Subject: Wafer aligner for our 300 mm front end

We build wafer-handling front ends and need an edge-grip aligner, 300 a year. Our robot brings a wafer on its blade. The aligner takes it, centres it, finds the notch and returns it at a commanded angle within 0.1 degree, in 10 s without the blade's own moves. It must turn any number of times without winding back.

Only the rim may be touched, with at most 6 N a side. We fit our own wafer arms (150 g a pair, wafer 128 g). Each takes two M2 screws, 44 and 71 mm from the turning axis when closed, and holds the rim 29 mm above its seat. They must open 5 mm a side. The rim must reach every height from 210 to 235 mm above our deck.

The unit may take up 370 mm in width, 225 in depth and 300 in height, its fixed housing 185 in height. One person fits it, so 8 kg at most. From the axis, our deck has M6 threads 115 mm to the left (84.5 in front, 71.5 behind) and 115 to the right (6.5 in front), each with a pin for an 8 mm hole 13 mm behind it. Air from inside may leave only through a 40 mm return-air opening, 42 mm right and 60 in front of the axis.

We supply 24 V DC, 3 A and a stop loop on one four-pole M12 lead, and talk RS-232 on a nine-pin D-sub. If power fails, a gripped wafer must stay held, and a technician must be able to raise it with a hand tool. A 100 N push by hand on anything that stands out must do no damage. A trapped finger may feel 140 N at most (ISO/TS 15066).

We aim at 3,500 euros a unit. A precision machine shop will build it, with no budget for moulds or casting patterns, and one fitter has one day per unit.

The designer's answer:

## What loads a machine that carries 128 g

Wafer and arms weigh 278 g. With the arms' mass taken at the rim, the turning inertia is about 0.006 kg m²: 0.0014 for the wafer, 0.0034 for the arms, the rest for the rotor. The hand is the heavy case: 100 N near the tip of the rotating bar, 84 mm out, puts 8.4 N m into the spindle.

## Lifting the whole spindle

The rim must travel vertically. Separate lifting pins would touch the wafer a second time and stand in the way of the turning arms. I lift the spindle instead, with its motor and the grip drive, on one carriage. It works over 30 mm, with 2 mm of overtravel at each end.

A lift motor under the spindle would add its 60 mm to a 165 mm housing, and 225 breaks the 185 limit. The lift screw therefore stands beside the spindle, and the guide rail in front of it. The boards go behind. That fills 200 mm of depth.

A drum 92 mm across carries the rotor through the top plate. At full lift its tube still reaches 6 mm below the plate, so the opening stays filled, with a 1 mm gap all round.

## Gripping through an endless joint

A motor in the rotor would need slip rings, which wear and shed particles. I push a 3 mm rod up through a hollow spindle instead, with a ball bearing between rod and rotor. In the drum a crossbar and two 20 mm links turn its 5.8 mm rise into 6.0 mm of opposed travel at each slide.

An upright grip motor with nut and stroke needs 45 mm, and only 36 mm lies between the shelf and the spindle's end. So the motor lies flat and drives a 30 degree wedge. The open spring force of 15.6 N needs about 9 N at the wedge (× tan 30°), plus friction. The drive is rated at 30 N.

The wedge can only open the slides. A spring closes them, so no fault of the grip motor can crush a wafer, and a gripped one stays held without power. Closed, the spring gives 0.93 N/mm × 11 mm = 10.2 N, or 10.2 / 2 / tan 58° = 3.2 N a side. The weight of the linkage makes that about 3.5 N. With each slide held 2 mm further out it is about 5 N.

## Turning: a belt beside the rod

The rod occupies the axis. A hollow direct-drive motor would fit round it, but would take too much of 3,500 euros. A stock 30 W servo stands beside the spindle and drives it 8:1 by a toothed belt. It gives 0.095 × 8 × 0.95 = 0.72 N m. Reaching one turn a second in 0.2 s takes 0.006 × 31 = 0.19 N m. The 2,000-line encoder gives 64,000 counts a turn, or 0.0056 degree.

Two 25 × 42 × 9 mm bearings, 30 mm apart, take the hand's moment as 280 N each.

## A lift that holds itself

The same servo turns a Tr8 × 1.5 screw by a 2:1 belt: 30 mm/s at 2,400 rpm. Limited to 0.02 N m, it lifts 2π × 0.02 × 2 × 0.95 × 0.30 / 0.0015 = 48 N on a dry screw, against some 29 N of weight. The lead angle is 3.8 degrees, so the screw should hold the load without a brake. A 3 mm hexagon key through the top plate turns it by hand.

The bar closes on the top plate, so every downward move runs at 15 mm/s and reduced current.

The hand on the bar also twists the carriage on its guide block with 100 N × 114 mm = 11.4 N m. A shoulder on the saddle and two set screws take this as a couple, so the spindle does not depend on friction to stay plumb.

## Looking across the rim

A C-shaped arm on the left wall holds a light emitter below the rim and a line sensor above it. Its slit spans radius 147.9 to 151.1 mm, which covers the 1 mm notch. A second sensor in its back sees whether a wafer is there.

## Plates, tubes and sheet

With 300 a year and no tooling money, every mechanical part we make is sawn, milled, turned, wound or cut by laser; covers and board panel are also bent, the wedge's ramp and the inner bearing spacer ground. Frame plates are 6061 aluminium. Base and top weigh about 1.1 kg, and steel of the same thickness would add 2.1 kg and break the 8 kg limit. Spindle, hub and bearing spacers are 303 stainless, the wedge is 420 with only its ramp hardened, and the links are bronze. Front and rear cover are one part, turned over.

The fitter's single day asks for parts that locate themselves. Left wall, lift wall, sensor arm and grip motor stand on dowel pairs, one in a hole and one in a slot, so hole spacing need not be exact. Rails are pressed to one flank of a groove.

Motors, belts, guides, bearings, screws and sensors are bought.

## Air and leads

The sinking drum displaces 6,650 mm² × 15 mm/s, or 0.4 m³/h. A 40 mm fan over the deck opening moves an estimated 7, so air should enter at the gaps and leave only downwards.

No lead enters the rotor. Six 3 mm leads follow the carriage in a rolling U of 28 mm radius, over nine diameters.

## Building and reaching it

The carriage is built complete on its wall, then set on the base. Left side, boards, right wall and top plate follow. The rotor's linkage is assembled in the open, and the drum slides over it last. The rotor then goes onto its flange from above, and a set screw locks the rod. Behind the rear cover lie every board plug and the fuse. The lift belt is tensioned from outside.

## Check against the brief

- **Size:** met. Width is 328 of 370 mm over arm and ear, depth 200 of 225, height 263 of 300, housing 165 of 185.
- **Mass:** estimated at 6.4 kg, to be weighed.
- **Rim height:** met, 208.5 to 238.5 mm for the 210 to 235 asked.
- **Opening:** met, 6.0 mm a side from fully closed, where 5 are needed. To clear the rim itself by 5 mm, the arms must meet it in the first 1 mm.
- **Rim force:** 3.5 to about 5 N if the arms meet the rim in the first 2 mm; to be tested. Only your arms touch the wafer: the hexagon on the hub stays over 4 mm below it.
- **Turning and interfaces:** met for endless turning (no lead in the rotor), deck holes (7 and 8 mm, at your places), arm screws (44 and 71 mm out), supply plug with stop loop, and serial port. The 3 A are to be measured.
- **Angle, 0.1 degree:** to be tested, since the belt lies between encoder and wafer.
- **10 s:** to be tested. The moves alone add up to 9.3 s with one grip. A rise at 37 mm/s would save 0.35 s, but the finger forbids it. Missed when an arm hides the notch, because the blade must then hold the wafer for a fresh grip. I know no cheap cure, so a question to the buyer: may this case take longer, by a time still to be measured? With the bar within 14 degrees of the key hole the lift may not sink, since without power only the key frees a trapped finger. The controller then first turns the open arms aside, away from the blade, by up to 28 degrees: 9.3 + 0.3 = 9.6 s.
- **Finger:** downwards an estimated 122 N, to be tested. Upwards, under the sensor arm's jaw, 37 mm/s and 0.03 N m would exceed 140 N: a greased screw would give 105 N less the weight, and the drive's momentum would come on top, an estimated 94 N, which makes 170 N. Upward moves are therefore held to 30 mm/s and 0.02 N m, for an estimated 70 − 29 + 76 = 117 N, to be tested; a dry screw then lifts only 48 N. Between a turning wafer arm and the sensor arm the estimate is just over the limit: at one turn a second the rotor and its motor hold 0.12 J, or 136 N on a finger of 75 N/mm, and the drive's torque adds 5 N. That makes 141 N, so the turning speed must come down before release, and the 10 s be added up again.
- **Hand, 100 N:** to be tested. Bar and arm see low stresses (16 MPa, and some 20 in shear beside the emitter); the grip slides, with their slender linkage, are the weaker place. Pressed down at the rim, a wafer arm loads its outer guide block with 100 × 102.5 / 20 = 510 N; block and linkage must first be checked for this.
- **Power failure:** the spring holds the wafer. Raising it is to be tested: the wafer hangs as little as 42 mm above the key hole, so only a short angled key fits, a part turn at a time, and the bar may first have to be turned off the hole by hand. Fresh grease leaves the screw only about one degree of self-locking margin, so holding is to be tested.
- **Air path:** to be tested with smoke.
- **Price and fitting time:** not costed; a priced parts list and a timed first build must show them. Belts with stock servos, common covers, dowels and the absence of tooling serve them.

design.py (build123d, millimetres) builds the pieces and their assembly, and ends with product, the parts list, where each made piece names the folder of its shop programs. Its other words: bodies: what moves as one, the first standing still; joins: how the copies of a body hold; joints: a tree, each at 0 in the pose drawn; stops: copies that meet at the end of a range; loops: pins that close a linkage; couples: gears, screws, belts and cables; springs: their two ends; cables: drawn only; order: each copy with the way it comes from, and how far; show: about six seconds of the product at work; along: threaded on before the wire is fixed; in_place: wound, tied or threaded where it sits; yearly: how many are made in a year; spec: the ratings, loads, sizes and flows of such a product; drives: what moves each axis; tools: tool points with their payload; unit: two parts of one bought reducer or screw. Part 1 of 4:

FILE: design.py
"""Edge-grip pre-aligner for 300 mm wafers, without its wafer arms: lift, endless spindle and two opposed grip slides."""

import math

from build123d import *


def polar(radius, angle):
    return radius * math.cos(math.radians(angle)), radius * math.sin(math.radians(angle))


def ring_of(circle, count, first=0):
    return [polar(circle / 2, first + k * 360 / count) for k in range(count)]


def grid(xs, ys):
    return [(x, y) for x in xs for y in ys]


def pair(pitch, middle=0):
    return middle - pitch / 2, middle + pitch / 2


def belt_centres(length, small, large):
    """Centre distance of a 2GT belt of that length on pulleys with these numbers of teeth."""
    free, step = (length - (small + large) * BELT_PITCH / 2) / 2, (large - small) * BELT_PITCH / 2 / math.pi
    centres = free
    for _ in range(8):
        lean = math.asin(step / centres)
        centres = (free - lean * step) / math.cos(lean)
    return centres


# Places on a face, each with its z axis pointing out of the metal
def facing(way, points):
    return [Location(Plane(origin=point, z_dir=way)) for point in points]


def above(z, points):
    return facing((0, 0, 1), [(x, y, z) for x, y in points])


def below(z, points):
    return facing((0, 0, -1), [(x, y, z) for x, y in points])


def left(x, points):
    return facing((-1, 0, 0), [(x, y, z) for y, z in points])


def right(x, points):
    return facing((1, 0, 0), [(x, y, z) for y, z in points])


def front(y, points):
    return facing((0, -1, 0), [(x, y, z) for x, z in points])


def back(y, points):
    return facing((0, 1, 0), [(x, y, z) for x, z in points])


def radial(radius, z, angles):
    return [facing((*polar(1, a), 0), [(*polar(radius, a), z)])[0] for a in angles]


def clip_seats(way, screw_side, points):
    """Places of P-clips: each point lies under the cable, and the screw stands to one side of it."""
    return [Location(Plane(origin=point, x_dir=-Vector(screw_side), z_dir=way)) for point in points]


def clip_holes(seats):
    return [seat * Pos(-CLIP_REACH, 0, 0) for seat in seats]


UP, DOWN, LEFT, RIGHT, FRONT, BACK = (0, 0, 1), (0, 0, -1), (-1, 0, 0), (1, 0, 0), (0, -1, 0), (0, 1, 0)

# Threads (ISO 261), clearance holes (ISO 273), screw heads (ISO 4762, 7380, 10642)
PITCH = {2: 0.4, 2.5: 0.45, 3: 0.5, 4: 0.7, 5: 0.8, 6: 1, 8: 1.25}
CLEAR = {2: 2.4, 2.5: 2.9, 3: 3.4, 4: 4.5}
CAP_HEAD = {2: 3.8, 2.5: 4.5, 3: 5.5, 4: 7}
KEY = {2: 1.5, 2.5: 2, 3: 2.5, 4: 3}
SUNK_HEAD, SINK = 2.24, 0.1
DOWEL, SMALL_DOWEL, LARGE_DOWEL = 3, 2, 4
WASHER = (4.3, 9, 0.8)  # ISO 7089, M4
PLAY = 0.04  # off the shaft of a pilot or running fit
TIGHT = 0.02  # off a hole that a dowel is pressed into
LEAD_IN = 0.4
DOWEL_SLOT = (3.6, DOWEL + PLAY)  # of two dowels one stands in a hole, and the other in a slot of this length and width that points to it
GROOVE_ROOM = 0.2  # a rail or foot is pressed to one flank of its groove while it is screwed down, and the other flank stands so far off

# Housing
WIDTH, DEPTH, HEIGHT, CORNER = 206, 200, 165, 10
BASE_T, TOP_T, RIM_T, TOP_CHAMFER = 6, 5, 3, 0.8
SHEET, SEAM, EDGE_BREAK = 1, 0.3, 0.2
WALL_H = HEIGHT - BASE_T - TOP_T
SIDE_T = 9
SIDE_X = WIDTH / 2 - SHEET - SIDE_T / 2
LEFT_WALL_L = DEPTH - 2 * CORNER
RIGHT_WALL_Y = (-14, 76)
LIFT_WALL_X, LIFT_WALL_Y, LIFT_WALL_T = (-91, -10), -87, 10
POST_D, POSTS = 10, [(96, -86), (71, 91)]  # under screws of the top plate
BAR_STOCK = (16, 8)  # section of the sensor posts
LIFT_SENSOR_POST = (8, -93)
KEY_NOTCH = (9, 14)  # depth and height of the way for a key past the lift sensor post
STOP_POST, STOP_POST_D = (62, -44), 8
LEFT_TOP_M4, LEFT_TOP_M3, LEFT_TOP_DOWEL = (-86,), (-19, 19, 46, 79), (-57,)
RIGHT_TOP_M3 = (34, 67)
LIFT_WALL_M4 = (-71, -21)
PANEL_SCREWS = [(-71, 78), (76, 78)]
LEFT_FOOT_M4, RIGHT_FOOT_M4 = (-80, 0, 80), (-4, 66)
LEFT_FOOT_DOWELS, LIFT_WALL_DOWELS, WALL_DOWEL_IN = (-57, 57), (-84, -14), 7  # pin beam and spindle to the plate that has the host's locating holes
EAR_REACH, EAR_L, EAR_FLARE, EAR_Y = 122, 28, 8, 78
EAR_HOLE_X, EAR_HOLE_PITCH, EAR_BOLT, EAR_PIN = 115, 13, 7, 8
EARS = [(-1, -EAR_Y), (-1, EAR_Y), (1, 0)]  # side and y
COVER_H = WALL_H + TOP_T - RIM_T - 2 * SEAM
COVER_MID = COVER_H / 2 + SEAM
COVER_LEFT_END, COVER_LEFT_SCREW, COVER_RIGHT_SCREW, COVER_SCREW_PITCH = 79, 84.5, 6, 108
LEFT_POCKETS = [((-8, 24), (36, 106)), ((58, 78), (40, 118))]
LEFT_SKIN, POCKET_R = 2, 7
RIGHT_WINDOW, LIFT_WINDOW = ((16, 67), (18, 136)), ((-84, -52), (48, 136))
FAN_AT, FAN_W, FAN_T, FAN_BORE, FAN_HOLES = (42, -60), 40, 10, 38, 32  # 40 mm fan that blows down through the base and a hole of 40 in the host's deck
EXHAUST_W, EXHAUST_SWEEP = 9, 44  # four curved slots under the blades, too narrow for a finger

# Connectors in the left wall: y, and height above the base plate
SERVICE_PORT = (-71, 109.5)
HOST_PORT, POWER_PORT, EARTH_STUD = (42, 104), (42, 24), (68, 16)
DSUB_FLANGE, DSUB_SCREWS, DSUB_BODY, DSUB_SHELL = (12.5, 31), 25, (10.5, 19), (8, 16.5)  # D-sub, shell size E (IEC 60807)
PORT_CAP_L, PORT_CAP_H, PORT_CAP_LID = 11, 33, 2
JACK_H, JACK_THREAD, JACK_PITCH, JACK_THREAD_L, PORT_CAP_SCREW_L = 6, 2.85, 0.635, 4.5, 6.35  # posts with 4-40 UNC threads for a plug's screws
POWER_THREAD, POWER_PITCH = 16, 1.5  # panel thread of an M12 power connector (IEC 61076-2-111)

# Sensor arm: x from the root face, z from the underside of the root
ARM_T, ARM_CHAMFER = 20, 1
ARM_ROOT = (-SIDE_X - SIDE_T / 2, 0, 126)
ARM_BACK, ARM_INSIDE, ARM_TIP, ARM_TOP, ARM_JAW, ARM_ROOT_H, ARM_BEVEL = -104, -85, -30, 137, 120.5, 34, 17
ARM_KNEE, ARM_SLOPE, ARM_BELLY, ARM_BELLY_SLOPE = -17, 8, -47, 27
ARM_OUTLINE = [  # x, z, corner radius
    (0, 0, 0),
    (0, ARM_ROOT_H, 0),
    (ARM_KNEE, ARM_ROOT_H, 20),
    (ARM_INSIDE, ARM_ROOT_H + (ARM_KNEE - ARM_INSIDE) * math.tan(math.radians(ARM_SLOPE)), 11),
    (ARM_INSIDE, ARM_JAW, 4.5),
    (ARM_TIP, ARM_JAW, 0),
    (ARM_TIP, ARM_TOP, 12),
    (ARM_BACK + ARM_BEVEL, ARM_TOP, 8),
    (ARM_BACK, ARM_TOP - ARM_BEVEL, 8),
    (ARM_BACK, (ARM_BELLY - ARM_BACK) * math.tan(math.radians(ARM_BELLY_SLOPE)), 10),
    (ARM_BELLY, 0, 20),
]
ARM_REAR = ARM_T / 2 - SHEET
WAFER_R, WAFER_Z = 150, 206.5  # where the wafer arms hold the rim when the lift is parked
BEAM_R, SLIT_W, SLIT_FRONT = WAFER_R - 0.5, 3.2, -5
BEAM_X = -BEAM_R - ARM_ROOT[0]
SPINE_X = (ARM_BACK + ARM_INSIDE) / 2
EYE_Z, EYE_D = 87.5, 4.2
EMITTER_AT, EMITTER_SIZE, EMITTER_SCREWS = (-45, 22), (21, 18), [(-48, 18.5), (-39.5, 20.5)]
RECEIVER_AT, RECEIVER_SIZE, RECEIVER_SCREWS = (-59, 128.5), (38, 10.5), [(-73, 125.5), (-65, 127.5)]
OPTIC_FLOOR, OPTIC_T = -7, 9
PRESENCE_AT, PRESENCE_SIZE, PRESENCE_T, PRESENCE_PITCH = (SPINE_X + 1, EYE_Z), (9, 19), 6, 11
DUCT_W, DUCT_FLOOR, DUCT_Z, DUCT_BEND, ARM_POCKET_R = 8, -3, 17, 14, 3.5
DUCT = [(DUCT_W, DUCT_Z), (-54, DUCT_Z), (SPINE_X, 37), (SPINE_X, RECEIVER_AT[1]), (RECEIVER_AT[0], RECEIVER_AT[1])]
DUCT_PORT, DUCT_PORT_D = (3, DUCT_Z), 11
ARM_SCREWS, ARM_DOWELS = grid([-4], pair(21, DUCT_Z)), grid([4], pair(25, DUCT_Z))
ARM_COVER_SCREWS = [(-18, 7), (-18, 27), (-66, 35), (-101, 60), (-101, 108), (-85.5, 120.5), (-35, 126)]

# Bought motors, belts, guides and sensors
SERVO_W, SERVO_L, ENCODER_L, SERVO_PILOT, SERVO_PCD, SERVO_SHAFT, SERVO_SHAFT_L = 40, 44, 16, 30, 46, 6, 25  # 40 mm servo flange
STEPPER_W, STEPPER_L, STEPPER_PILOT, STEPPER_HOLES, STEPPER_THREAD_L = 28, 32, 22, 23, 3.5  # NEMA 11 face
BELT_PITCH, BELT_W, BELT_T, PITCH_LINE = 2, 6, 0.6, 0.254  # 2GT
MOTOR_TEETH, THETA_TEETH, LIFT_TEETH, THETA_BELT, LIFT_BELT = 18, 144, 36, 320, 180
PULLEY_HUB_L, PULLEY_FACE, PULLEY_RIM = 7, 7, 1
PULLEY_L = PULLEY_HUB_L + PULLEY_FACE + 2 * PULLEY_RIM
PULLEY_MID = PULLEY_HUB_L + PULLEY_RIM + PULLEY_FACE / 2
MINI_RAIL_W, MINI_RAIL_H, MINI_PITCH, LONG_RAIL, SHORT_RAIL = 5, 3.5, 15, 49, 34  # miniature guide, size 5
MINI_W, MINI_H, MINI_GAP, MINI_L, MINI_CAP, MINI_HOLES = 12, 6, 1.5, 13.5, 3, 7
RAIL_W, RAIL_H, RAIL_L, RAIL_PITCH = 15, 10, 110, 40  # profile rail, size 15
BLOCK_W, BLOCK_L, BLOCK_H, BLOCK_GAP, BLOCK_HOLES, BLOCK_THREAD_L = 32, 58.8, 16, 4, 25, 4
FORK_L, FORK_W, FORK_T, FORK_GAP, FORK_BEAM, FORK_HOLE_X, FORK_HOLES = 16, 13.4, 6, 6, 3, 12.5, 8
SPINDLE_BEARING, SCREW_BEARING, ROD_BEARING = (25, 42, 9), (6, 19, 6), (3, 13, 5)  # 6905, 626, 633

# Lift. It takes the wafer off the host robot's blade and lays it back; for a fresh grip the blade holds the wafer while the empty arms turn.
LIFT_STROKE, OVERTRAVEL, LIFT_LEAD = 30, 2, 1.5  # at each end a sensor switches halfway through the overtravel, and a bumper ends it
LIFT_LOW, LIFT_HIGH, LIFT = OVERTRAVEL, OVERTRAVEL + LIFT_STROKE, LIFT_STROKE + 2 * OVERTRAVEL
RISE_SPEED, SINK_SPEED = 30, 15  # mm a second; the bar closes on the top plate, so every move down is slow, homing too
LIFT_SCAN = ARM_ROOT[2] + EYE_Z - WAFER_Z  # the wafer is turned, and waits for the robot, with its rim before the presence sensor's eye
RAIL_X, RAIL_Z, RAIL_GROOVE, BLOCK_Z = -30, 70, 1, 50
RAIL_Y = LIFT_WALL_Y + LIFT_WALL_T / 2 - RAIL_GROOVE
SCREW_AT, SCREW_D, SCREW_END, SCREW_TOP = (-60, -52), 8, 5, HEIGHT - TOP_T - 2
RELEASE_KEY, RELEASE_DEPTH, RELEASE_HOLE = 3, 4, 4.5  # a hexagon key (ISO 2936) through the top plate winds the lift up without power
LIFT_MOTOR_AT = (SCREW_AT[0], SCREW_AT[1] + belt_centres(LIFT_BELT, MOTOR_TEETH, LIFT_TEETH))
LIFT_PULLEY_Z, LIFT_BRACKET_Z, LIFT_BRACKET_T, LIFT_BRACKET_W, LIFT_BRACKET_SCREWS = 25, 26, 10, 44, 22
MOTOR_PLATE, MOTOR_PLATE_T, MOTOR_SLOTS, TENSION = (44, 62), 4, grid(pair(28), pair(51)), 3
FOOT_W, FOOT_Z, FOOT_LIP, FOOT_NOSE, FOOT_SCREWS, RETAINER_SCREWS, RETAINER_T, END_NUT_L = 26, 32, 2, 18, 14, 27, 2, 7
FOOT_H = FOOT_LIP + 2 * SCREW_BEARING[2]
FOOT_BACK = RAIL_Y - SCREW_AT[1]
NUT_BODY, NUT_FLANGE, NUT_FLANGE_T, NUT_L, NUT_HOLES = 10.2, 22, 4, 15, 16
LIFT_STOP, BUMPER_D, BUMPER_H, BUMPER_STUD_L = (-20, -45), 8, 4, 5
SHELF_Z, SHELF_T = BASE_T + BUMPER_H, 6  # parked on the lower bumper
SADDLE_W, SADDLE_T, SADDLE_H, SADDLE_SCREWS, SADDLE_DOWELS = 32, 13, 68, 11, 25
SHOULDER_W, SHOULDER_H = 4, 6  # the saddle's shoulder lies along the datum side of the lift block, and sets the spindle plumb
PUSH_LUG_ZS, PUSH_LUG_T, PUSH_SCREW_L, PUSH_SCREW_PITCH = (39, 57), 4.5, 5, 11  # on the other side, above the screw's foot, two set screws press the block home
SADDLE_Y, SADDLE_Z = RAIL_Y + BLOCK_H + SADDLE_T / 2, SHELF_Z + SHELF_T
CARRIAGE_Z, CARRIAGE_T, CARRIAGE_RIGHT = SADDLE_Z + SADDLE_H, 8, 75
CARRIAGE_TOP = CARRIAGE_Z + CARRIAGE_T
LIFT_FORK_ZS, LIFT_FLAG_SCREWS, LIFT_FLAG_W = (78, 130), (-83, -77.5), 5  # mouths of the home and the top sensor
LIFT_FLAG_TIPS = (LIFT_FORK_ZS[0] - FORK_BEAM - OVERTRAVEL / 2 - CARRIAGE_Z, LIFT_FORK_ZS[1] + FORK_BEAM - LIFT + OVERTRAVEL / 2 - CARRIAGE_Z)
LIFT_FLAG_X = LIFT_SENSOR_POST[0] + SHEET / 2

# Spindle and theta drive
THETA_MOTOR_ANGLE, THETA_CENTRES = -50, belt_centres(THETA_BELT, MOTOR_TEETH, THETA_TEETH)
HOUSING_D, HOUSING_FLANGE, HOUSING_FLANGE_T, HOUSING_LIP, HOUSING_LIP_D, HOUSING_PCD, CAP_T = 50, 70, 8, 3, 39, 58, 4
SPACER_L, INNER_SPACER_D = 21, 30
PRELOAD = 0.1  # the inner spacer is ground shorter than the outer by the axial play of the two bearings
CAP_GAP = 0.2  # the outer rings stand so far out of the housing, and the cap clamps them
BEARING_STACK = SPACER_L + 2 * SPINDLE_BEARING[2]
BEARING_TOP = CARRIAGE_TOP + HOUSING_FLANGE_T
WHEEL_HUB_L, WHEEL_FACE, WHEEL_RECESS = 5.5, 7.5, (48, 84, 3.5)
SPINDLE_Z = BEARING_TOP + WHEEL_HUB_L + WHEEL_FACE
SPINDLE_BORE, SPINDLE_FLANGE, SPINDLE_FLANGE_T, SPINDLE_PILOT, SPINDLE_PCD = 13, 46, 5, 30, 38
LOCKNUT_L, LOCKNUT_D, LOCKNUT_PITCH = 8, 38, 1.5  # M25 x 1.5
SPINDLE_SEAT_L = WHEEL_HUB_L + WHEEL_FACE + BEARING_STACK
SPINDLE_L = SPINDLE_SEAT_L + LOCKNUT_L + 1
SPINDLE_SCREWS, SPINDLE_DOWEL = ring_of(SPINDLE_PCD, 4), [polar(SPINDLE_PCD / 2, 45)]
THETA_BELT_Z = SPINDLE_Z - WHEEL_FACE / 2
FLANGE_Z, FLANGE_H, FLANGE_LIP, FLANGE_WEB, FLANGE_POCKET = SPINDLE_Z + SPINDLE_FLANGE_T, 10, 2, 4, 72
FLANGE_VENTS, VENT_D = ring_of(58, 4, 45), 8  # the fan draws air through the drum, inward at the sliders' slots
HOME_FLAG_SCREWS, HOME_FLAG_R, HOME_FORK_R, HOME_POST_X, HOME_POST_H, HOME_POST_SCREWS = grid([39.5], pair(8)), 54, 50, 65, 32.5, 9
HOME_POST_Y = (FORK_T + BAR_STOCK[1]) / 2

# Rotor: dark drum, diamond bar, hub
BAR_Z, BAR_T, BAR_L, BAR_TIP, BAR_R, BAR_CHAMFER = HEIGHT + 1, 5, 176, 22, 49, 1.2
RING_D, RING_BORE, RING_DEPTH, COLLAR_D, COLLAR_H = 70, 62, 9, 41, 6
DRUM_D, DRUM_BORE, DRUM_ROOF, DRUM_GAP, ROOF_PLAY, FLANGE_PLAY = 92, 87, 8, 1, 0.1, 0.06
DRUM_H = BAR_Z - FLANGE_Z - FLANGE_LIP
DRUM_SCREW_Z, DRUM_SCREW_ANGLES = 4.5, (-12, 110, 232)
BAR_SCREWS, BAR_ANCHORS = ring_of(80, 3, 90), [(57, -13), (-57, 13)]
BAR_DOWEL = [polar(40, 102)]
GUIDE_X, GUIDE_GROOVE, BLOCK_XS, TIP_PIN_Z, TIP_PIN_OUT = 60.5, 1, (47.5, 67.5), 2, 5
GUIDE_Z = BAR_Z + BAR_T - GUIDE_GROOVE
HUB_Z, HUB_D, HUB_H, HUB_SLOT, HUB_SLOT_FLOOR, HUB_SLOT_ANGLE = BAR_Z + BAR_T - RING_DEPTH + COLLAR_H, 35, 20, 16, 3, 210
HUB_SCREWS = ring_of(26, 3, HUB_SLOT_ANGLE + 60)
HUB_PILOT, HUB_PILOT_L = 16, HUB_Z - BAR_Z + DRUM_ROOF
HEAD_HEX, HEAD_D, HEAD_HEX_Z, HEAD_H, HEAD_HOLE = 14, 13.5, (17.5, 23), 25, 6
HEAD_Z = HUB_Z + HUB_SLOT_FLOOR

# Grip linkage in the drum. The crossbar runs in two bushes of the rotor: by its stem in the hub, and by its sleeve in the spindle.
STEM_D, STEM_THREAD, STEM_THREAD_L, STUD_RELIEF = 6, 4, 6, 1.5
STEM_BUSH, SLEEVE_BUSH, BUSH_TIGHT = (STEM_D, 8, 10), (12, 14, 8), 0.03  # bore, outside and length of dry bushes (ISO 3547)
CROSSBAR_Z, CROSSBAR_H, CROSSBAR_BOSS, CROSSBAR_W, CROSSBAR_PIN_X, CROSSBAR_PIN_Z = 127, 14, 18, 7, 22.5, 10
SLEEVE_L, SLEEVE_BORE, SLEEVE_FLANGE, SLEEVE_FLANGE_T, SLEEVE_SCREWS = 20, 9, 27, 3, grid(pair(20), [0])
SLEEVE_PILOT, CLIP_ROOM = 1.5, 2.5  # the rod's bearing stands so far out of the crossbar, and centres the sleeve
ROD_SEAT = ROD_BEARING[2] - SLEEVE_PILOT
STEM_L = HEAD_Z - CROSSBAR_Z - CROSSBAR_H
LINK_L, LINK_W, LINK_T, LINK_ANGLE, LINK_GAP, PIN_D, PIN_HEAD, PIN_HEAD_H = 20, 6.6, 2, 58, 0.25, 3, 5, 2
LINK_Y = CROSSBAR_W / 2 + LINK_GAP
PIN_CLIP, CLIP_SLOT, CLIP_T = (2.3, 6), 0.65, 0.6  # groove and outside of DIN 6799 clips
SHORT_GRIP, LONG_GRIP = 2 * LINK_T + LINK_GAP + 0.1, CROSSBAR_W + LINK_GAP + LINK_T + 0.1
SLIDER_PIN = (CROSSBAR_PIN_X + polar(LINK_L, LINK_ANGLE)[0], CROSSBAR_Z + CROSSBAR_PIN_Z + polar(LINK_L, LINK_ANGLE)[1])
SLIDER_Y, NECK_W, SLIDER_R, SLOT_W, SLOT_X = MINI_W / 2 + LINK_T / 2, 4.5, 2.2, 3.6, (31.2, 44)
PAD_T = 1.5  # stock guide blocks are tapped on top only, so a pad of the slider lies on each
SPRING_D, SPRING_WIRE, SPRING_COILS, SPRING_FREE = 9, 0.8, 7, 28
SPRING_L = BAR_Z - DRUM_ROOF - CROSSBAR_Z - CROSSBAR_H

# Grip drive on the shelf: heights from the top of the shelf
WEDGE_TRAVEL, RAMP_ANGLE, WEDGE_BLOCK_X = 10, 30, 23.5
WEDGE_W, WEDGE_TOE, WEDGE_HEAD, WEDGE_SEAT, LUG_T = MINI_W, -3, 15.5, 4, 2.5
WEDGE_Z, WEDGE_LEDGE = MINI_H - GUIDE_GROOVE, 2  # the rail lies in a groove, and the ledge squares the wedge on its block
ROD_RISE = WEDGE_TRAVEL * math.tan(math.radians(RAMP_ANGLE))
LINK_OPEN = math.degrees(math.asin(math.sin(math.radians(LINK_ANGLE)) - ROD_RISE / LINK_L))
GRIP_TRAVEL = polar(LINK_L, LINK_OPEN)[0] - polar(LINK_L, LINK_ANGLE)[0]
WEDGE_RAIL_X = WEDGE_BLOCK_X - WEDGE_TRAVEL / 2
WEDGE_STOP = (WEDGE_TOE - WEDGE_TRAVEL - LARGE_DOWEL / 2, 0)
ROLLER_D, ROLLER_W, ROLLER_STUD = 6, 4, 3
ROLLER_Z = MINI_H + 8
GRIP_SCREW_Z, GRIP_SCREW_D, GRIP_SCREW_L, GRIP_LEAD = 17, 5, 32, 1
GRIP_NUT_W, GRIP_NUT_L, NUT_FLOAT, NUT_END_PLAY = 10, 7, 0.5, 0.1  # a square nut that floats up, down and sideways between two lugs of the wedge
BRACKET_X, BRACKET_T, BRACKET_W, BRACKET_H, BRACKET_SCREWS, BRACKET_ARM = 47, 7, 40, 33, 32, (11, 25)
BRACKET_DOWELS, BRACKET_RECESS, BRACKET_BORE = 14, 2.5, 15  # the recess takes the motor's pilot, and the bore passes its nut
WEDGE_L = BRACKET_X - BRACKET_T / 2  # closed, the wedge's tail stops on the bracket
CHEEK_Y, CHEEK_T, CHEEK_BOTTOM, TAPPET_W, TAPPET_Z, TAPPET_NOSE = 6.5, 6, 6.5, 16, (22, 29.5), -13.5
TAPPET_GUIDE_X, TAPPET_BLOCK_Z, TAPPET_RAIL_Z, TAPPET_LEDGE = -12, 14.5, 18, 1.5  # the ledge squares the tappet on its block
GUIDE_POST, GUIDE_POST_SCREWS, GUIDE_POST_DOWELS = (30, 8, 35), 10, 22
TAPPET_RAIL_Y = CHEEK_Y + CHEEK_T + MINI_H
GUIDE_POST_Y = TAPPET_RAIL_Y - GUIDE_GROOVE + GUIDE_POST[1] / 2
GRIP_FLAG_Y, GRIP_FORK_X, GRIP_FLAG_TIPS, GRIP_FLAG_SETTING = TAPPET_NOSE - SHEET / 2, 1.5, (2.5, -2), 2
GRIP_FLAG_BLADE, GRIP_FLAG_SLOT = GRIP_FORK_X + FORK_GAP - 1, (11.5, 4.5)
ROD_SCREW_Z, ROD_SCREW, ROD_SCREW_L = sum(TAPPET_Z) / 2, 2.5, 12
GRIP_FLAG_SCREWS = grid(pair(11), [ROD_SCREW_Z])
ROD_D, ROD_END_L, ROD_MOUTH, ROD_Z = ROD_BEARING[0], 9.5, 5, SADDLE_Z + TAPPET_Z[0]
ROD_L = CROSSBAR_Z - SLEEVE_PILOT - ROD_Z

# Boards and harness. The boards stand on the back of their panel: with the rear cover off, every plug and the fuse lie open.
PANEL_X, PANEL_Y, PANEL_FLANGE, PANEL_R, STANDOFF_L, CLINCH_D = (-84, 84), 67, 17, 1, 6, 4.2
PANEL_PORT, PANEL_PORT_D = (-9, 19.5), 28  # passes the largest plug
BOARD, BOARD_T, BOARD_HOLES = (112, 58), 1.6, grid((-52, 5.5, 52), pair(50))
BOARD_Y, BOARD_Z, DRIVER_X, CONTROLLER_X = PANEL_Y + STANDOFF_L, 92, -53, 35
CABLE_D, THIN_CABLE_D, CORE_D, LANES, LANE_PITCH = 3, 2.5, 1.8, 6, 3.1
CLAMP_Y, CLAMP_L, CLAMP_W, CLAMP_H, CLAMP_SCREWS, CLAMP_MOUTH = 49, 33, 10, 5, 26, 1
CABLE_GROOVE_W, CABLE_GROOVE = 20, 2.6  # under a clamp
# The carriage's leads stand in a U between two upright clamps, level at half lift. The U rolls, and keeps its radius of over nine diameters.
LOOP_R, LOOP_LEG = 28, 5  # a leg is never shorter
LOOP_XS = pair(2 * LOOP_R, BRACKET_X - BRACKET_T / 2 + CABLE_GROOVE / 2 - LOOP_R)
MOVING_CLAMP_Z = SADDLE_Z + sum(BRACKET_ARM) / 2
FIXED_CLAMP_Z = MOVING_CLAMP_Z + LIFT / 2
CABLE_ARM_T, CABLE_ARM_H, CABLE_ARM_SCREWS = 8, 18, 11
CABLE_ARM_X = LOOP_XS[0] + CABLE_GROOVE / 2 - CABLE_ARM_T / 2
CLIP_REACH, CLIP_WALL = 7, 1
CLIP_RISE = CLIP_WALL + CABLE_D / 2
FLOOR_LANE_X, FLOOR_LANE_Y, FAN_LANE_Y, FAN_LANE_Z, SHELF_LANE_Y, TOP_LANE_Z, SIDE_LANE_Z = 88, 52, -76, 84, -36, 157, 124  # where leads are clipped
SIDE_GAP_X = (PANEL_X[0] + SIDE_T / 2 - SIDE_X) / 2
VH_PITCH, VH_HOLE = 3.96, 1.7  # posts of a JST VH header
SOCKET_SIZES = {"PH3": (7.9, 4.5, 8), "XH3": (10, 5.8, 10), "XH4": (12.5, 5.8, 10), "XH6": (17.5, 5.8, 10), "VH4": (15.8, 8.5, 16), "IDC20": (33, 9, 12)}
DRIVER_SOCKETS = {
    "power": ("VH4", -44, -12), "lift motor": ("XH4", -38, 23), "grip motor": ("XH4", -23, 23), "theta motor": ("XH4", -8, 23), "fan": ("XH3", 36, -23), "link": ("IDC20", 30, 22),
}
CONTROLLER_SOCKETS = {  # the serial ports have a series of their own, so that their leads and those of the 5 V sensors can't be swapped
    "host": ("PH3", -48, -12), "service": ("PH3", -48, 0), "lift encoder": ("XH6", -36, -23), "theta encoder": ("XH6", -23.5, 23),
    "theta home": ("XH3", -8, 23), "grip closed": ("XH3", -29, 0), "grip open": ("XH3", -16, 12), "lift home": ("XH3", -6, -23), "lift top": ("XH3", 40, 23),
    "emitter": ("XH3", -35, 12), "receiver": ("XH3", -39, 23), "presence": ("XH3", -48, 12), "link": ("IDC20", 30, -22),
}

# Frames of the pieces that others are fastened to
AT_DECK = Pos(0, 0, BASE_T)
AT_TOP = Pos(0, 0, HEIGHT - TOP_T)
AT_LEFT, AT_RIGHT, AT_LIFT_WALL = Pos(-SIDE_X, 0, BASE_T), Pos(SIDE_X, 0, BASE_T), Pos(0, LIFT_WALL_Y, BASE_T)
AT_COVERS = [Pos(0, 0, BASE_T + COVER_MID) * Rot(turn, 0, 0) for turn in (0, 180)]
AT_ARM = Pos(ARM_ROOT)
AT_PANEL = Pos(0, PANEL_Y, BASE_T)
AT_DRIVER, AT_CONTROLLER = (Location(Plane((x, BOARD_Y, BOARD_Z), x_dir=UP, z_dir=BACK)) for x in (DRIVER_X, CONTROLLER_X))
AT_SHELF, ON_SHELF, AT_SADDLE, AT_CARRIAGE = Pos(0, 0, SHELF_Z), Pos(0, 0, SADDLE_Z), Pos(RAIL_X, SADDLE_Y, SADDLE_Z), Pos(0, 0, CARRIAGE_Z)
AT_FOOT = Pos(*SCREW_AT, FOOT_Z)
AT_LIFT_BRACKET = Pos(*LIFT_MOTOR_AT, LIFT_BRACKET_Z)
AT_LIFT_MOTOR = AT_LIFT_BRACKET * Pos(0, 0, LIFT_BRACKET_T) * Rot(0, 0, -90) * Rot(180, 0, 0)
THETA_MOTOR_PLAN = Rot(0, 0, THETA_MOTOR_ANGLE) * Pos(THETA_CENTRES, 0, 0)
AT_THETA_MOTOR = Pos(0, 0, CARRIAGE_TOP) * THETA_MOTOR_PLAN
AT_STEPPER = ON_SHELF * Pos(BRACKET_X + BRACKET_T / 2, 0, GRIP_SCREW_Z) * Rot(0, -90, 0)
AT_FLANGE, AT_BAR = Pos(0, 0, FLANGE_Z), Pos(0, 0, BAR_Z)
AT_CLAMPS = [
    Location(Plane((BRACKET_X - BRACKET_T / 2, CLAMP_Y, MOVING_CLAMP_Z), x_dir=UP, z_dir=LEFT)),
    Location(Plane((CABLE_ARM_X + CABLE_ARM_T / 2, CLAMP_Y, FIXED_CLAMP_Z), x_dir=DOWN, z_dir=RIGHT)),
]
AT_FAN = AT_DECK * Pos(FAN_AT)
AT_GRIP_FORKS = [Pos(0, GRIP_FLAG_Y, 0) * Rot(0, 0, turn) * Pos(GRIP_FORK_X, 0, 0) for turn in (180, 0)]
AT_HOME_FORK = Pos(HOME_FORK_R, FORK_T / 2, FLANGE_Z - SHEET / 2) * Rot(90, 0, 0)
AT_LIFT_FORKS = [Location(Plane((LIFT_SENSOR_POST[0], LIFT_SENSOR_POST[1] + BAR_STOCK[1] / 2, z), x_dir=way, z_dir=BACK)) for z, way in zip(LIFT_FORK_ZS, (DOWN, UP))]
AT_TAPPET_GUIDE = ON_SHELF * Location(Plane((TAPPET_GUIDE_X, TAPPET_RAIL_Y, 0), x_dir=(0, 0, 1), z_dir=(0, -1, 0)))
AT_LIFT_GUIDE = Location(Plane((RAIL_X, RAIL_Y, 0), x_dir=(0, 0, 1), z_dir=(0, 1, 0)))

# Hole patterns, each in the frame of the piece that the screws pass through
TOP_M4 = above(TOP_T, grid([-SIDE_X], LEFT_TOP_M4) + grid(LIFT_WALL_M4, [LIFT_WALL_Y]) + POSTS)
TOP_M3 = above(TOP_T, grid([-SIDE_X], LEFT_TOP_M3) + grid([SIDE_X], RIGHT_TOP_M3) + [LIFT_SENSOR_POST, STOP_POST])
BASE_M4 = below(0, grid([-SIDE_X], LEFT_FOOT_M4) + grid([SIDE_X], RIGHT_FOOT_M4) + grid(LIFT_WALL_M4, [LIFT_WALL_Y]) + POSTS)
BASE_M3 = below(0, [LIFT_SENSOR_POST])
PANEL_TOP_M3, PANEL_BASE_M3 = above(TOP_T, PANEL_SCREWS), below(0, PANEL_SCREWS)
LEFT_DOWEL_HOLES, LIFT_WALL_DOWEL_HOLES = below(0, grid([0], LEFT_FOOT_DOWELS)), below(0, grid(LIFT_WALL_DOWELS, [0]))
BASE_DOWEL_PAIRS = [grid([-SIDE_X], LEFT_FOOT_DOWELS), grid(LIFT_WALL_DOWELS, [LIFT_WALL_Y])]
FAN_PLAN = grid(pair(FAN_HOLES), pair(FAN_HOLES))
BASE_CLIPS = clip_seats(UP, LEFT, [(FLOOR_LANE_X, y, BASE_T) for y in (-24, 30)]) + clip_seats(UP, FRONT, [(30, FLOOR_LANE_Y, BASE_T)])
FAN_CLIPS = clip_seats(UP, BACK, [(x, FAN_LANE_Y, BASE_T) for x in (2, -72)]) + clip_seats(UP, RIGHT, [(SIDE_GAP_X, -42, BASE_T)])
LEFT_CLIPS = clip_seats(RIGHT, UP, [(SIDE_T / 2, y, SIDE_LANE_Z - BASE_T) for y in (-40, 30)])
LIFT_WALL_CLIPS = clip_seats(BACK, DOWN, [(-15, LIFT_WALL_T / 2, TOP_LANE_Z - BASE_T)])
SHELF_CLIPS = clip_seats(UP, BACK, [(x, SHELF_LANE_Y, SHELF_T) for x in (-12, 6)])
CARRIAGE_CLIPS = clip_seats(RIGHT, FRONT, [(CARRIAGE_RIGHT, 0, CARRIAGE_T / 2)])
LIFT_SLOTS = grid(pair(LIFT_BRACKET_SCREWS, LIFT_MOTOR_AT[1]), [LIFT_BRACKET_Z + LIFT_BRACKET_T / 2 - BASE_T])
COVER_HOLES = left(-WIDTH / 2, grid([-COVER_LEFT_SCREW], pair(COVER_SCREW_PITCH))) + right(WIDTH / 2, grid([-COVER_RIGHT_SCREW], pair(COVER_SCREW_PITCH)))
ON_WALL = ARM_ROOT[2] - BASE_T
ARM_DOWEL_PLAN = [(y, z + ON_WALL) for y, z in reversed(ARM_DOWELS)]
ARM_WALL_HOLES = right(SIDE_T / 2, [(y, z + ON_WALL) for y, z in ARM_SCREWS])
DUCT_WALL_HOLE = right(SIDE_T / 2, [(DUCT_PORT[0], DUCT_PORT[1] + ON_WALL)])[0]
RAIL_HOLES = front(-LIFT_WALL_T / 2, [(RAIL_X, RAIL_Z - BASE_T + k * RAIL_PITCH) for k in (-1, 0, 1)])
FOOT_HOLES = front(-LIFT_WALL_T / 2, grid(pair(FOOT_SCREWS, SCREW_AT[0]), [FOOT_Z + FOOT_H / 2 - BASE_T]))
RETAINER_HOLES = grid([0], pair(RETAINER_SCREWS))
SERVO_HOLES = ring_of(SERVO_PCD, 4, 45)
SADDLE_BLOCK_HOLES = back(SADDLE_T / 2, grid(pair(BLOCK_HOLES), pair(BLOCK_HOLES, BLOCK_Z - SADDLE_Z)))
SADDLE_PLAN, SADDLE_DOWEL_PLAN = (grid(pair(pitch, RAIL_X), [SADDLE_Y]) for pitch in (SADDLE_SCREWS, SADDLE_DOWELS))
PUSH_X = -BLOCK_W / 2 - PUSH_SCREW_L
PUSH_HOLES = left(PUSH_X, grid([-(SADDLE_T + SHOULDER_H) / 2], pair(PUSH_SCREW_PITCH, sum(PUSH_LUG_ZS) / 2)))
SADDLE_DOWEL_HOLES = above(SADDLE_H, grid(pair(SADDLE_DOWELS), [0])) + below(0, grid(pair(SADDLE_DOWELS), [0]))
NUT_PLAN = grid([SCREW_AT[0]], pair(NUT_HOLES, SCREW_AT[1]))
HOUSING_HOLES = ring_of(HOUSING_PCD, 4, 45)
HOME_POST_PLAN = grid(pair(HOME_POST_SCREWS, HOME_POST_X), [HOME_POST_Y])
SHELF_M3 = below(0, grid(pair(GUIDE_POST_SCREWS, TAPPET_GUIDE_X), [GUIDE_POST_Y]) + grid([BRACKET_X], pair(BRACKET_SCREWS)))
SHELF_M2 = below(0, grid(pair(MINI_PITCH, WEDGE_RAIL_X), [0]))
POST_DOWEL_HOLES, POST_DOWEL_PLAN = below(0, grid(pair(GUIDE_POST_DOWELS), [0])), grid(pair(GUIDE_POST_DOWELS, TAPPET_GUIDE_X), [GUIDE_POST_Y])
BRACKET_DOWEL_HOLES, BRACKET_DOWEL_PLAN = below(0, grid([0], pair(BRACKET_DOWELS))), grid([BRACKET_X], pair(BRACKET_DOWELS))
SHELF_DOWEL_PAIRS = [SADDLE_DOWEL_PLAN, POST_DOWEL_PLAN, BRACKET_DOWEL_PLAN]
GUIDE_POST_M2 = back(GUIDE_POST[1] / 2, grid([0], pair(MINI_PITCH, TAPPET_RAIL_Z)))
TAPPET_M2 = front(CHEEK_Y, grid([TAPPET_GUIDE_X], pair(MINI_HOLES, TAPPET_BLOCK_Z)))
TAPPET_SPOT = 2
WEDGE_M2 = above(WEDGE_SEAT, grid(pair(MINI_HOLES, WEDGE_BLOCK_X), [0]))
STEPPER_PLAN = grid(pair(STEPPER_HOLES), pair(STEPPER_HOLES))
FORK_PLAN = grid([FORK_HOLE_X], pair(FORK_HOLES))
BAR_M2 = below(0, [(side * GUIDE_X + k * MINI_PITCH, 0) for side in (1, -1) for k in (-1, 0, 1)])
DRUM_HOLES = [hole for z in (DRUM_SCREW_Z - DRUM_H, -DRUM_ROOF / 2) for hole in radial(DRUM_D / 2, z, DRUM_SCREW_ANGLES)]
SLEEVE_HOLES = below(-SLEEVE_FLANGE_T, SLEEVE_SCREWS)
STANDOFF_PLAN = [(x + across, BOARD_Z - BASE_T + along) for x in (DRIVER_X, CONTROLLER_X) for along, across in BOARD_HOLES]
CABLE_ARM_HOLES = grid([CABLE_ARM_X], pair(CABLE_ARM_SCREWS, FIXED_CLAMP_Z - BASE_T))
PAD_XS, PAD_TOP = [x - SLIDER_PIN[0] for x in BLOCK_XS], GUIDE_Z + MINI_H + PAD_T - SLIDER_PIN[1]
PAD_SCREWS, PAD_ARM_HOLES = (grid((PAD_XS[0] + inward, PAD_XS[1] - inward), [-SLIDER_Y]) for inward in (MINI_HOLES / 2, -MINI_HOLES / 2))

UPWARD, DOWNWARD = (Align.CENTER, Align.CENTER, Align.MIN), (Align.CENTER, Align.CENTER, Align.MAX)


# Features
def drilled(places, d, depth, point=False):
    with Locations(*places):
        Cylinder(d / 2, depth, align=DOWNWARD, mode=Mode.SUBTRACT)
        if point:
            with Locations((0, 0, -depth)):
                Cone(0, d / 2, d / 2 / math.tan(math.radians(59)), align=DOWNWARD, mode=Mode.SUBTRACT)


def tapped(places, size, depth):
    """A blind thread; its core hole goes three pitches further."""
    drilled(places, size - PITCH[size], depth + 3 * PITCH[size], point=True)
    drilled(places, size, depth)


def reamed(places, d, depth):
    """A blind H7 hole below which the drill runs on."""
    drilled(places, round(d - 0.2, 1), depth + 1, point=True)
    drilled(places, d, depth)


def countersunk(places, size, through):
    drilled(places, CLEAR[size], through)
    mouth = SUNK_HEAD * size / 2 + SINK
    with Locations(*places):
        Cone(0, mouth, mouth, align=DOWNWARD, mode=Mode.SUBTRACT)


def dowel_slot(at, toward, through, plane=Plane.XY):
    with BuildSketch(mode=Mode.PRIVATE) as slot:
        with Locations(at):
            SlotOverall(*DOWEL_SLOT, rotation=math.degrees(math.atan2(toward[1] - at[1], toward[0] - at[0])))
    plate(slot.sketch, through, plane, Mode.SUBTRACT)


def hole_and_slot(dowels, through, plane=Plane.XY):
    """The seats of a pair of dowels: the first locates, and the second only sets the angle."""
    hole, slot = dowels
    drilled([plane.location * Pos(*hole, through)], DOWEL, through)
    dowel_slot(slot, hole, through, plane)


def rounded(corners):
    """A face through (x, y, radius) corners."""
    with BuildSketch(mode=Mode.PRIVATE) as face:
        with BuildLine():
            Polyline(*[c[:2] for c in corners], close=True)
        make_face()
        for x, y, radius in corners:
            if radius:
                fillet(face.vertices().sort_by_distance((x, y, 0))[0], radius)
    flat = face.sketch_local.face()
    return flat if flat.normal_at().Z > 0 else -flat


def window(span, radius):
    (a0, a1), (b0, b1) = span
    return rounded([(a0, b0, radius), (a1, b0, radius), (a1, b1, radius), (a0, b1, radius)])


def turned(profile):
    """A piece of revolution about z, from (diameter, z) or (diameter, z, chamfer) corners."""
    with BuildPart(mode=Mode.PRIVATE) as piece:
        with BuildSketch(Plane.XZ) as section:
            with BuildLine():
                Polyline(*[(c[0] / 2, c[1]) for c in profile], close=True)
            make_face()
            for d, z, size in (c for c in profile if len(c) > 2):
                chamfer(section.vertices().sort_by_distance((d / 2, z, 0))[0], size)
        revolve(axis=Axis.Z)
    return piece.part


def plate(outline, thickness, plane=Plane.XY, mode=Mode.ADD):
    extrude(plane * outline, amount=thickness, dir=plane.z_dir, mode=mode)


def in_plan(place, points):
    return [tuple((place * Pos(*point)).position)[:2] for point in points]


# Housing
def make_base_plate():
    with BuildPart() as base:
        x, y, tip, root = WIDTH / 2, DEPTH / 2, EAR_L / 2, EAR_L / 2 + EAR_FLARE
        plate(rounded([
            (CORNER / 2 - x, -y, 10), (x, -y, CORNER), (x, -root, 7), (EAR_REACH, -tip, 3), (EAR_REACH, tip, 3), (x, root, 7), (x, y, CORNER), (CORNER / 2 - x, y, 10),
            (-EAR_REACH, EAR_Y + tip, 3), (-EAR_REACH, EAR_Y - tip, 3), (-x, EAR_Y - root, 7), (-x, root - EAR_Y, 7), (-EAR_REACH, tip - EAR_Y, 3), (-EAR_REACH, -EAR_Y - tip, 3),
        ]), BASE_T)
        drilled(above(BASE_T, [(side * EAR_HOLE_X, y + EAR_HOLE_PITCH / 2) for side, y in EARS]), EAR_PIN, BASE_T)  # locating pins of the host
        drilled(above(BASE_T, [(side * EAR_HOLE_X, y - EAR_HOLE_PITCH / 2) for side, y in EARS]), EAR_BOLT, BASE_T)  # M6 bolts of the host
        with BuildSketch():
            with Locations(FAN_AT), PolarLocations(0, 4):
                SlotArc(CenterArc((0, 0), (FAN_BORE - EXHAUST_W) / 2, -EXHAUST_SWEEP / 2, EXHAUST_SWEEP, mode=Mode.PRIVATE), EXHAUST_W)
        extrude(amount=BASE_T, mode=Mode.SUBTRACT)
        drilled(above(BASE_T, [LIFT_STOP, *in_plan(AT_FAN, FAN_PLAN)]) + clip_holes(BASE_CLIPS + FAN_CLIPS), 3, BASE_T)
        for dowels in BASE_DOWEL_PAIRS:
            hole_and_slot(dowels, BASE_T)
        countersunk(BASE_M4, 4, BASE_T)
        countersunk(BASE_M3 + PANEL_BASE_M3, 3, BASE_T)
    return base.part


def make_top_plate():
    with BuildPart() as top:
        inset = SHEET + SEAM
        with BuildSketch():
            RectangleRounded(WIDTH - 2 * inset, DEPTH - 2 * inset, CORNER - inset)
        extrude(amount=TOP_T - RIM_T)
        with BuildSketch(Plane.XY.offset(TOP_T - RIM_T)):
            RectangleRounded(WIDTH, DEPTH, CORNER)
        extrude(amount=RIM_T)
        chamfer(top.edges().group_by(Axis.Z)[-1], TOP_CHAMFER)
        drilled(above(TOP_T, [(0, 0)]), DRUM_D + 2 * DRUM_GAP, TOP_T)
        drilled(above(TOP_T, grid([-SIDE_X], LEFT_TOP_DOWEL)), DOWEL, TOP_T)
        drilled(above(TOP_T, [SCREW_AT]), RELEASE_HOLE, TOP_T)
        countersunk(TOP_M4, 4, TOP_T)
        countersunk(TOP_M3 + PANEL_TOP_M3, 3, TOP_T)
    return top.part


def make_left_wall():
    with BuildPart() as wall:
        Box(SIDE_T, LEFT_WALL_L, WALL_H, align=UPWARD)
        outside, inside = -SIDE_T / 2, SIDE_T / 2
        for span in LEFT_POCKETS:
            plate(window(span, POCKET_R), SIDE_T, Plane.YZ.offset(outside + LEFT_SKIN), Mode.SUBTRACT)
        for y, z in (SERVICE_PORT, HOST_PORT):
            plate(window((pair(DSUB_BODY[0] + 0.5, y), pair(DSUB_BODY[1] + 0.5, z)), 2.5), SIDE_T, Plane.YZ.offset(outside), Mode.SUBTRACT)
            drilled(right(inside, grid([y], pair(DSUB_SCREWS, z))), 3, SIDE_T)
        with BuildSketch(Plane.YZ.offset(outside)):
            with Locations(*LIFT_SLOTS):
                SlotCenterToCenter(TENSION, CLEAR[4])
        extrude(amount=SIDE_T, mode=Mode.SUBTRACT)
        drilled(right(inside, [POWER_PORT]), POWER_THREAD, SIDE_T)
        drilled(right(inside, [EARTH_STUD]), 4, SIDE_T)
        drilled(right(inside, grid(pair(2 * COVER_LEFT_SCREW), pair(COVER_SCREW_PITCH, COVER_MID))), 3, SIDE_T)
        drilled(ARM_WALL_HOLES, CLEAR[4], SIDE_T)
        hole_and_slot(ARM_DOWEL_PLAN, SIDE_T, Plane.YZ.offset(outside))
        drilled([DUCT_WALL_HOLE], DUCT_PORT_D, SIDE_T)
        tapped(clip_holes(LEFT_CLIPS), 3, 5)
        tapped(above(WALL_H, grid([0], LEFT_TOP_M4)) + below(0, grid([0], LEFT_FOOT_M4)), 4, 8.5)
        tapped(above(WALL_H, grid([0], LEFT_TOP_M3)), 3, 6.5)
        reamed(above(WALL_H, grid([0], LEFT_TOP_DOWEL)) + LEFT_DOWEL_HOLES, DOWEL - TIGHT, WALL_DOWEL_IN + 0.5)
    return wall.part


def make_right_wall():
    with BuildPart() as wall:
        plate(window((RIGHT_WALL_Y, (0, WALL_H)), 0) - window(RIGHT_WINDOW, POCKET_R), SIDE_T, Plane.YZ.offset(-SIDE_T / 2))
        drilled(right(SIDE_T / 2, grid(pair(2 * COVER_RIGHT_SCREW), pair(COVER_SCREW_PITCH, COVER_MID))), 3, SIDE_T)
        tapped(above(WALL_H, grid([0], RIGHT_TOP_M3)), 3, 6.5)
        tapped(below(0, grid([0], RIGHT_FOOT_M4)), 4, 8.5)
    return wall.part

def make_lift_wall():
    with BuildPart() as wall:
        plate(window((LIFT_WALL_X, (0, WALL_H)), 0) - window(LIFT_WINDOW, POCKET_R), LIFT_WALL_T, Plane.XZ.offset(-LIFT_WALL_T / 2))
        for x, width in ((RAIL_X, RAIL_W), (SCREW_AT[0], FOOT_W)):
            with Locations((x - GROOVE_ROOM / 2, LIFT_WALL_T / 2, 0)):  # the right flank is the datum, as is the saddle's shoulder
                Box(width + GROOVE_ROOM, 2 * RAIL_GROOVE, WALL_H, align=UPWARD, mode=Mode.SUBTRACT)
        drilled(RAIL_HOLES + FOOT_HOLES, CLEAR[4], LIFT_WALL_T)
        tapped(above(WALL_H, grid(LIFT_WALL_M4, [0])) + below(0, grid(LIFT_WALL_M4, [0])), 4, 8.5)
        tapped(clip_holes(LIFT_WALL_CLIPS), 3, 5)
        reamed(LIFT_WALL_DOWEL_HOLES, DOWEL - TIGHT, WALL_DOWEL_IN + 0.5)
    return wall.part


POST_PROFILE = [(0, 0), (POST_D, 0, LEAD_IN), (POST_D, WALL_H, LEAD_IN), (0, WALL_H)]


def make_post():
    with BuildPart() as post:
        add(turned(POST_PROFILE))
        tapped(above(WALL_H, [(0, 0)]) + below(0, [(0, 0)]), 4, 8.5)
    return post.part


STOP_POST_L = HEIGHT - TOP_T - CARRIAGE_TOP - MOTOR_PLATE_T - LIFT - BUMPER_H
STOP_POST_PROFILE = [(0, 0), (STOP_POST_D, 0, LEAD_IN), (STOP_POST_D, STOP_POST_L, LEAD_IN), (0, STOP_POST_L)]


def make_stop_post():
    with BuildPart() as post:
        add(turned(STOP_POST_PROFILE))
        tapped(above(STOP_POST_L, [(0, 0)]) + below(0, [(0, 0)]), 3, 6.5)
    return post.part


def make_lift_sensor_post():
    with BuildPart() as post:
        Box(*BAR_STOCK, WALL_H, align=UPWARD)
        notch = (pair(2 * KEY_NOTCH[0], -BAR_STOCK[0] / 2), pair(KEY_NOTCH[1], SADDLE_Z + ROD_SCREW_Z - BASE_T))
        plate(window(notch, 5.5), BAR_STOCK[1], Plane.XZ.offset(-BAR_STOCK[1] / 2), Mode.SUBTRACT)
        drilled(back(BAR_STOCK[1] / 2, grid(pair(FORK_HOLES), (LIFT_FORK_ZS[0] - FORK_HOLE_X - BASE_T, LIFT_FORK_ZS[1] + FORK_HOLE_X - BASE_T))), 3, BAR_STOCK[1])
        tapped(above(WALL_H, [(0, 0)]) + below(0, [(0, 0)]), 3, 7.5)
    return post.part


def make_cover():
    """Half of the wrap-around cover; the rear one is the front one turned over."""
    with BuildPart() as cover:
        x, y, r = WIDTH / 2, DEPTH / 2, CORNER - SHEET
        outline = rounded([
            (-x, -COVER_LEFT_END, 0), (-x, -y, CORNER), (x, -y, CORNER), (x, -SEAM, 0),
            (x - SHEET, -SEAM, 0), (x - SHEET, SHEET - y, r), (SHEET - x, SHEET - y, r), (SHEET - x, -COVER_LEFT_END, 0),
        ])
        plate(outline, COVER_H, Plane.XY.offset(-COVER_H / 2))
        rims, ends = cover.faces().filter_by(Plane.XY), cover.faces().filter_by(Plane.XZ).sort_by(SortBy.AREA)[:2]
        chamfer([edge for face in rims + ends for edge in face.edges() if edge.length > 2 * SHEET], EDGE_BREAK)  # left by the brush
        drilled(COVER_HOLES, CLEAR[3], SHEET)
    return cover.part


def make_board_panel():
    with BuildPart() as panel:
        outer, lip = PANEL_R + SHEET, PANEL_FLANGE
        section = rounded([
            (lip, 0, 0), (0, 0, outer), (0, WALL_H, outer), (lip, WALL_H, 0),
            (lip, WALL_H - SHEET, 0), (SHEET, WALL_H - SHEET, PANEL_R), (SHEET, SHEET, PANEL_R), (lip, SHEET, 0),
        ])
        plate(section, PANEL_X[1] - PANEL_X[0], Plane.YZ.offset(PANEL_X[0]))
        nuts = [(x, y - PANEL_Y) for x, y in PANEL_SCREWS]
        drilled(above(WALL_H, nuts) + below(0, nuts) + front(0, STANDOFF_PLAN), CLINCH_D, SHEET)
        drilled(front(0, [PANEL_PORT]), PANEL_PORT_D, SHEET)
        drilled(front(0, CABLE_ARM_HOLES), CLEAR[3], SHEET)
    return panel.part


def make_board():
    """The bare driver or controller board."""
    with BuildPart() as board:
        Box(*BOARD, BOARD_T, align=UPWARD)
        drilled(above(BOARD_T, BOARD_HOLES), 3.2, BOARD_T)
    return board.part


def make_driver_board():
    with BuildPart() as board:
        add(make_board())
        _, x, y = DRIVER_SOCKETS["power"]
        drilled(above(BOARD_T, [(x + (k - 1.5) * VH_PITCH, y) for k in range(4)]), VH_HOLE, BOARD_T)
    return board.part


def make_controller_board():
    return make_board()


def cable_groove(x, y, z):
    """The bed of a clamp in an upright face at x: the groove for the leads, and the threads beside it."""
    with Locations((x, y, z)):
        Box(2 * CABLE_GROOVE, CABLE_GROOVE_W, CABLE_ARM_H, mode=Mode.SUBTRACT)
    drilled(right(CABLE_ARM_T / 2, grid(pair(CLAMP_SCREWS, y), [z])), 3, CABLE_ARM_T)


def make_cable_arm():
    with BuildPart() as arm:
        root = PANEL_Y - CLAMP_Y
        plate(window(((-CLAMP_L / 2, root), pair(CABLE_ARM_H)), 0), CABLE_ARM_T, Plane.YZ.offset(-CABLE_ARM_T / 2))
        cable_groove(CABLE_ARM_T / 2, 0, 0)
        tapped(back(root, grid([0], pair(CABLE_ARM_SCREWS))), 3, 6.5)
    return arm.part


def make_cable_clamp():
    with BuildPart() as clamp:
        Box(CLAMP_W, CLAMP_L, CLAMP_H, align=UPWARD)
        chamfer(clamp.edges().group_by(Axis.Z)[0], CLAMP_MOUTH)
        drilled(above(CLAMP_H, grid([0], pair(CLAMP_SCREWS))), CLEAR[3], CLAMP_H)
    return clamp.part


# Sensor arm
def seat(at, size):
    return window((pair(size[0] + 1, at[0]), pair(size[1] + 1, at[1])), ARM_POCKET_R)


def make_sensor_arm():
    with BuildPart() as arm:
        rear = Plane.XZ.offset(-ARM_REAR)
        plate(rounded(ARM_OUTLINE), ARM_T - SHEET, rear)
        rim = arm.faces().sort_by(Axis.Y)[0].edges()
        chamfer([edge for edge in rim if edge.center().X < -0.01], ARM_CHAMFER)
        with BuildSketch(rear):
            with BuildLine():
                FilletPolyline(*DUCT, radius=DUCT_BEND)
                offset(amount=DUCT_W / 2, side=Side.BOTH)
            make_face()
            add(seat(PRESENCE_AT, PRESENCE_SIZE))
        extrude(amount=ARM_REAR - DUCT_FLOOR, mode=Mode.SUBTRACT)
        for at, size in ((EMITTER_AT, EMITTER_SIZE), (RECEIVER_AT, RECEIVER_SIZE)):
            plate(seat(at, size), ARM_REAR - OPTIC_FLOOR, rear, Mode.SUBTRACT)
        plate(window((pair(SLIT_W, BEAM_X), (EMITTER_AT[1], RECEIVER_AT[1])), 0), ARM_REAR - SLIT_FRONT, rear, Mode.SUBTRACT)
        drilled(right(ARM_INSIDE, [(0, EYE_Z)]), EYE_D, 6)
        countersunk(front(-ARM_T / 2, EMITTER_SCREWS + RECEIVER_SCREWS), 2, ARM_T / 2 + OPTIC_FLOOR)
        tapped(back(DUCT_FLOOR, grid([PRESENCE_AT[0]], pair(PRESENCE_PITCH, EYE_Z))), 2, 4.6)
        tapped(back(ARM_REAR, ARM_COVER_SCREWS), 2, 5)
        tapped(right(0, ARM_SCREWS), 4, 8.5)
        reamed(right(0, ARM_DOWELS), DOWEL - TIGHT, 6.5)
    return arm.part


def make_arm_cover():
    with BuildPart() as cover:
        plate(rounded(ARM_OUTLINE), SHEET, Plane.XZ)
        drilled(back(0, ARM_COVER_SCREWS), CLEAR[2], SHEET)
    return cover.part


# Lift
FOOT_OUTLINE = [(-FOOT_W / 2, FOOT_BACK, 0), (FOOT_W / 2, FOOT_BACK, 0), (FOOT_W / 2, FOOT_NOSE, 5), (-FOOT_W / 2, FOOT_NOSE, 5)]


def make_screw_foot():
    """Bearing block at the foot of the lead screw."""
    with BuildPart() as foot:
        plate(rounded(FOOT_OUTLINE), FOOT_H)
        drilled(above(FOOT_H, [(0, 0)]), SCREW_BEARING[1], FOOT_H - FOOT_LIP)
        drilled(above(FOOT_H, [(0, 0)]), SCREW_BEARING[1] - 3, FOOT_H)
        tapped(above(FOOT_H, RETAINER_HOLES), 3, 7)
        tapped(front(FOOT_BACK, grid(pair(FOOT_SCREWS), [FOOT_H / 2])), 4, 8.5)
    return foot.part


def make_bearing_retainer():
    with BuildPart() as retainer:
        with BuildSketch():
            RectangleRounded(FOOT_W, 2 * FOOT_NOSE, 5)
            Circle((SCREW_BEARING[1] - 3) / 2, mode=Mode.SUBTRACT)
        extrude(amount=RETAINER_T)
        drilled(above(RETAINER_T, RETAINER_HOLES), CLEAR[3], RETAINER_T)
    return retainer.part


def make_lift_motor_bracket():
    """Screwed to the left wall through slots, so that the belt is tensioned from outside."""
    with BuildPart() as bracket:
        root, side = SIDE_T / 2 - SIDE_X - LIFT_MOTOR_AT[0], LIFT_BRACKET_W / 2
        plate(rounded([(root, -side, 0), (side, -side, 3), (side, side, 3), (root, side, 0)]), LIFT_BRACKET_T)
        drilled(above(LIFT_BRACKET_T, [(0, 0)]), SERVO_PILOT, LIFT_BRACKET_T)
        drilled(above(LIFT_BRACKET_T, SERVO_HOLES), CLEAR[4], LIFT_BRACKET_T)
        tapped(left(root, grid(pair(LIFT_BRACKET_SCREWS), [LIFT_BRACKET_T / 2])), 4, 7.5)
    return bracket.part


def make_motor_plate():
    """Carries the theta servo; its slots tension the belt."""
    with BuildPart() as carrier:
        with BuildSketch():
            RectangleRounded(*MOTOR_PLATE, 3)
            Circle(SERVO_PILOT / 2, mode=Mode.SUBTRACT)
            with Locations(*MOTOR_SLOTS):
                SlotCenterToCenter(TENSION, CLEAR[4], mode=Mode.SUBTRACT)
        extrude(amount=MOTOR_PLATE_T)
        drilled(above(MOTOR_PLATE_T, SERVO_HOLES), CLEAR[4], MOTOR_PLATE_T)
    return carrier.part
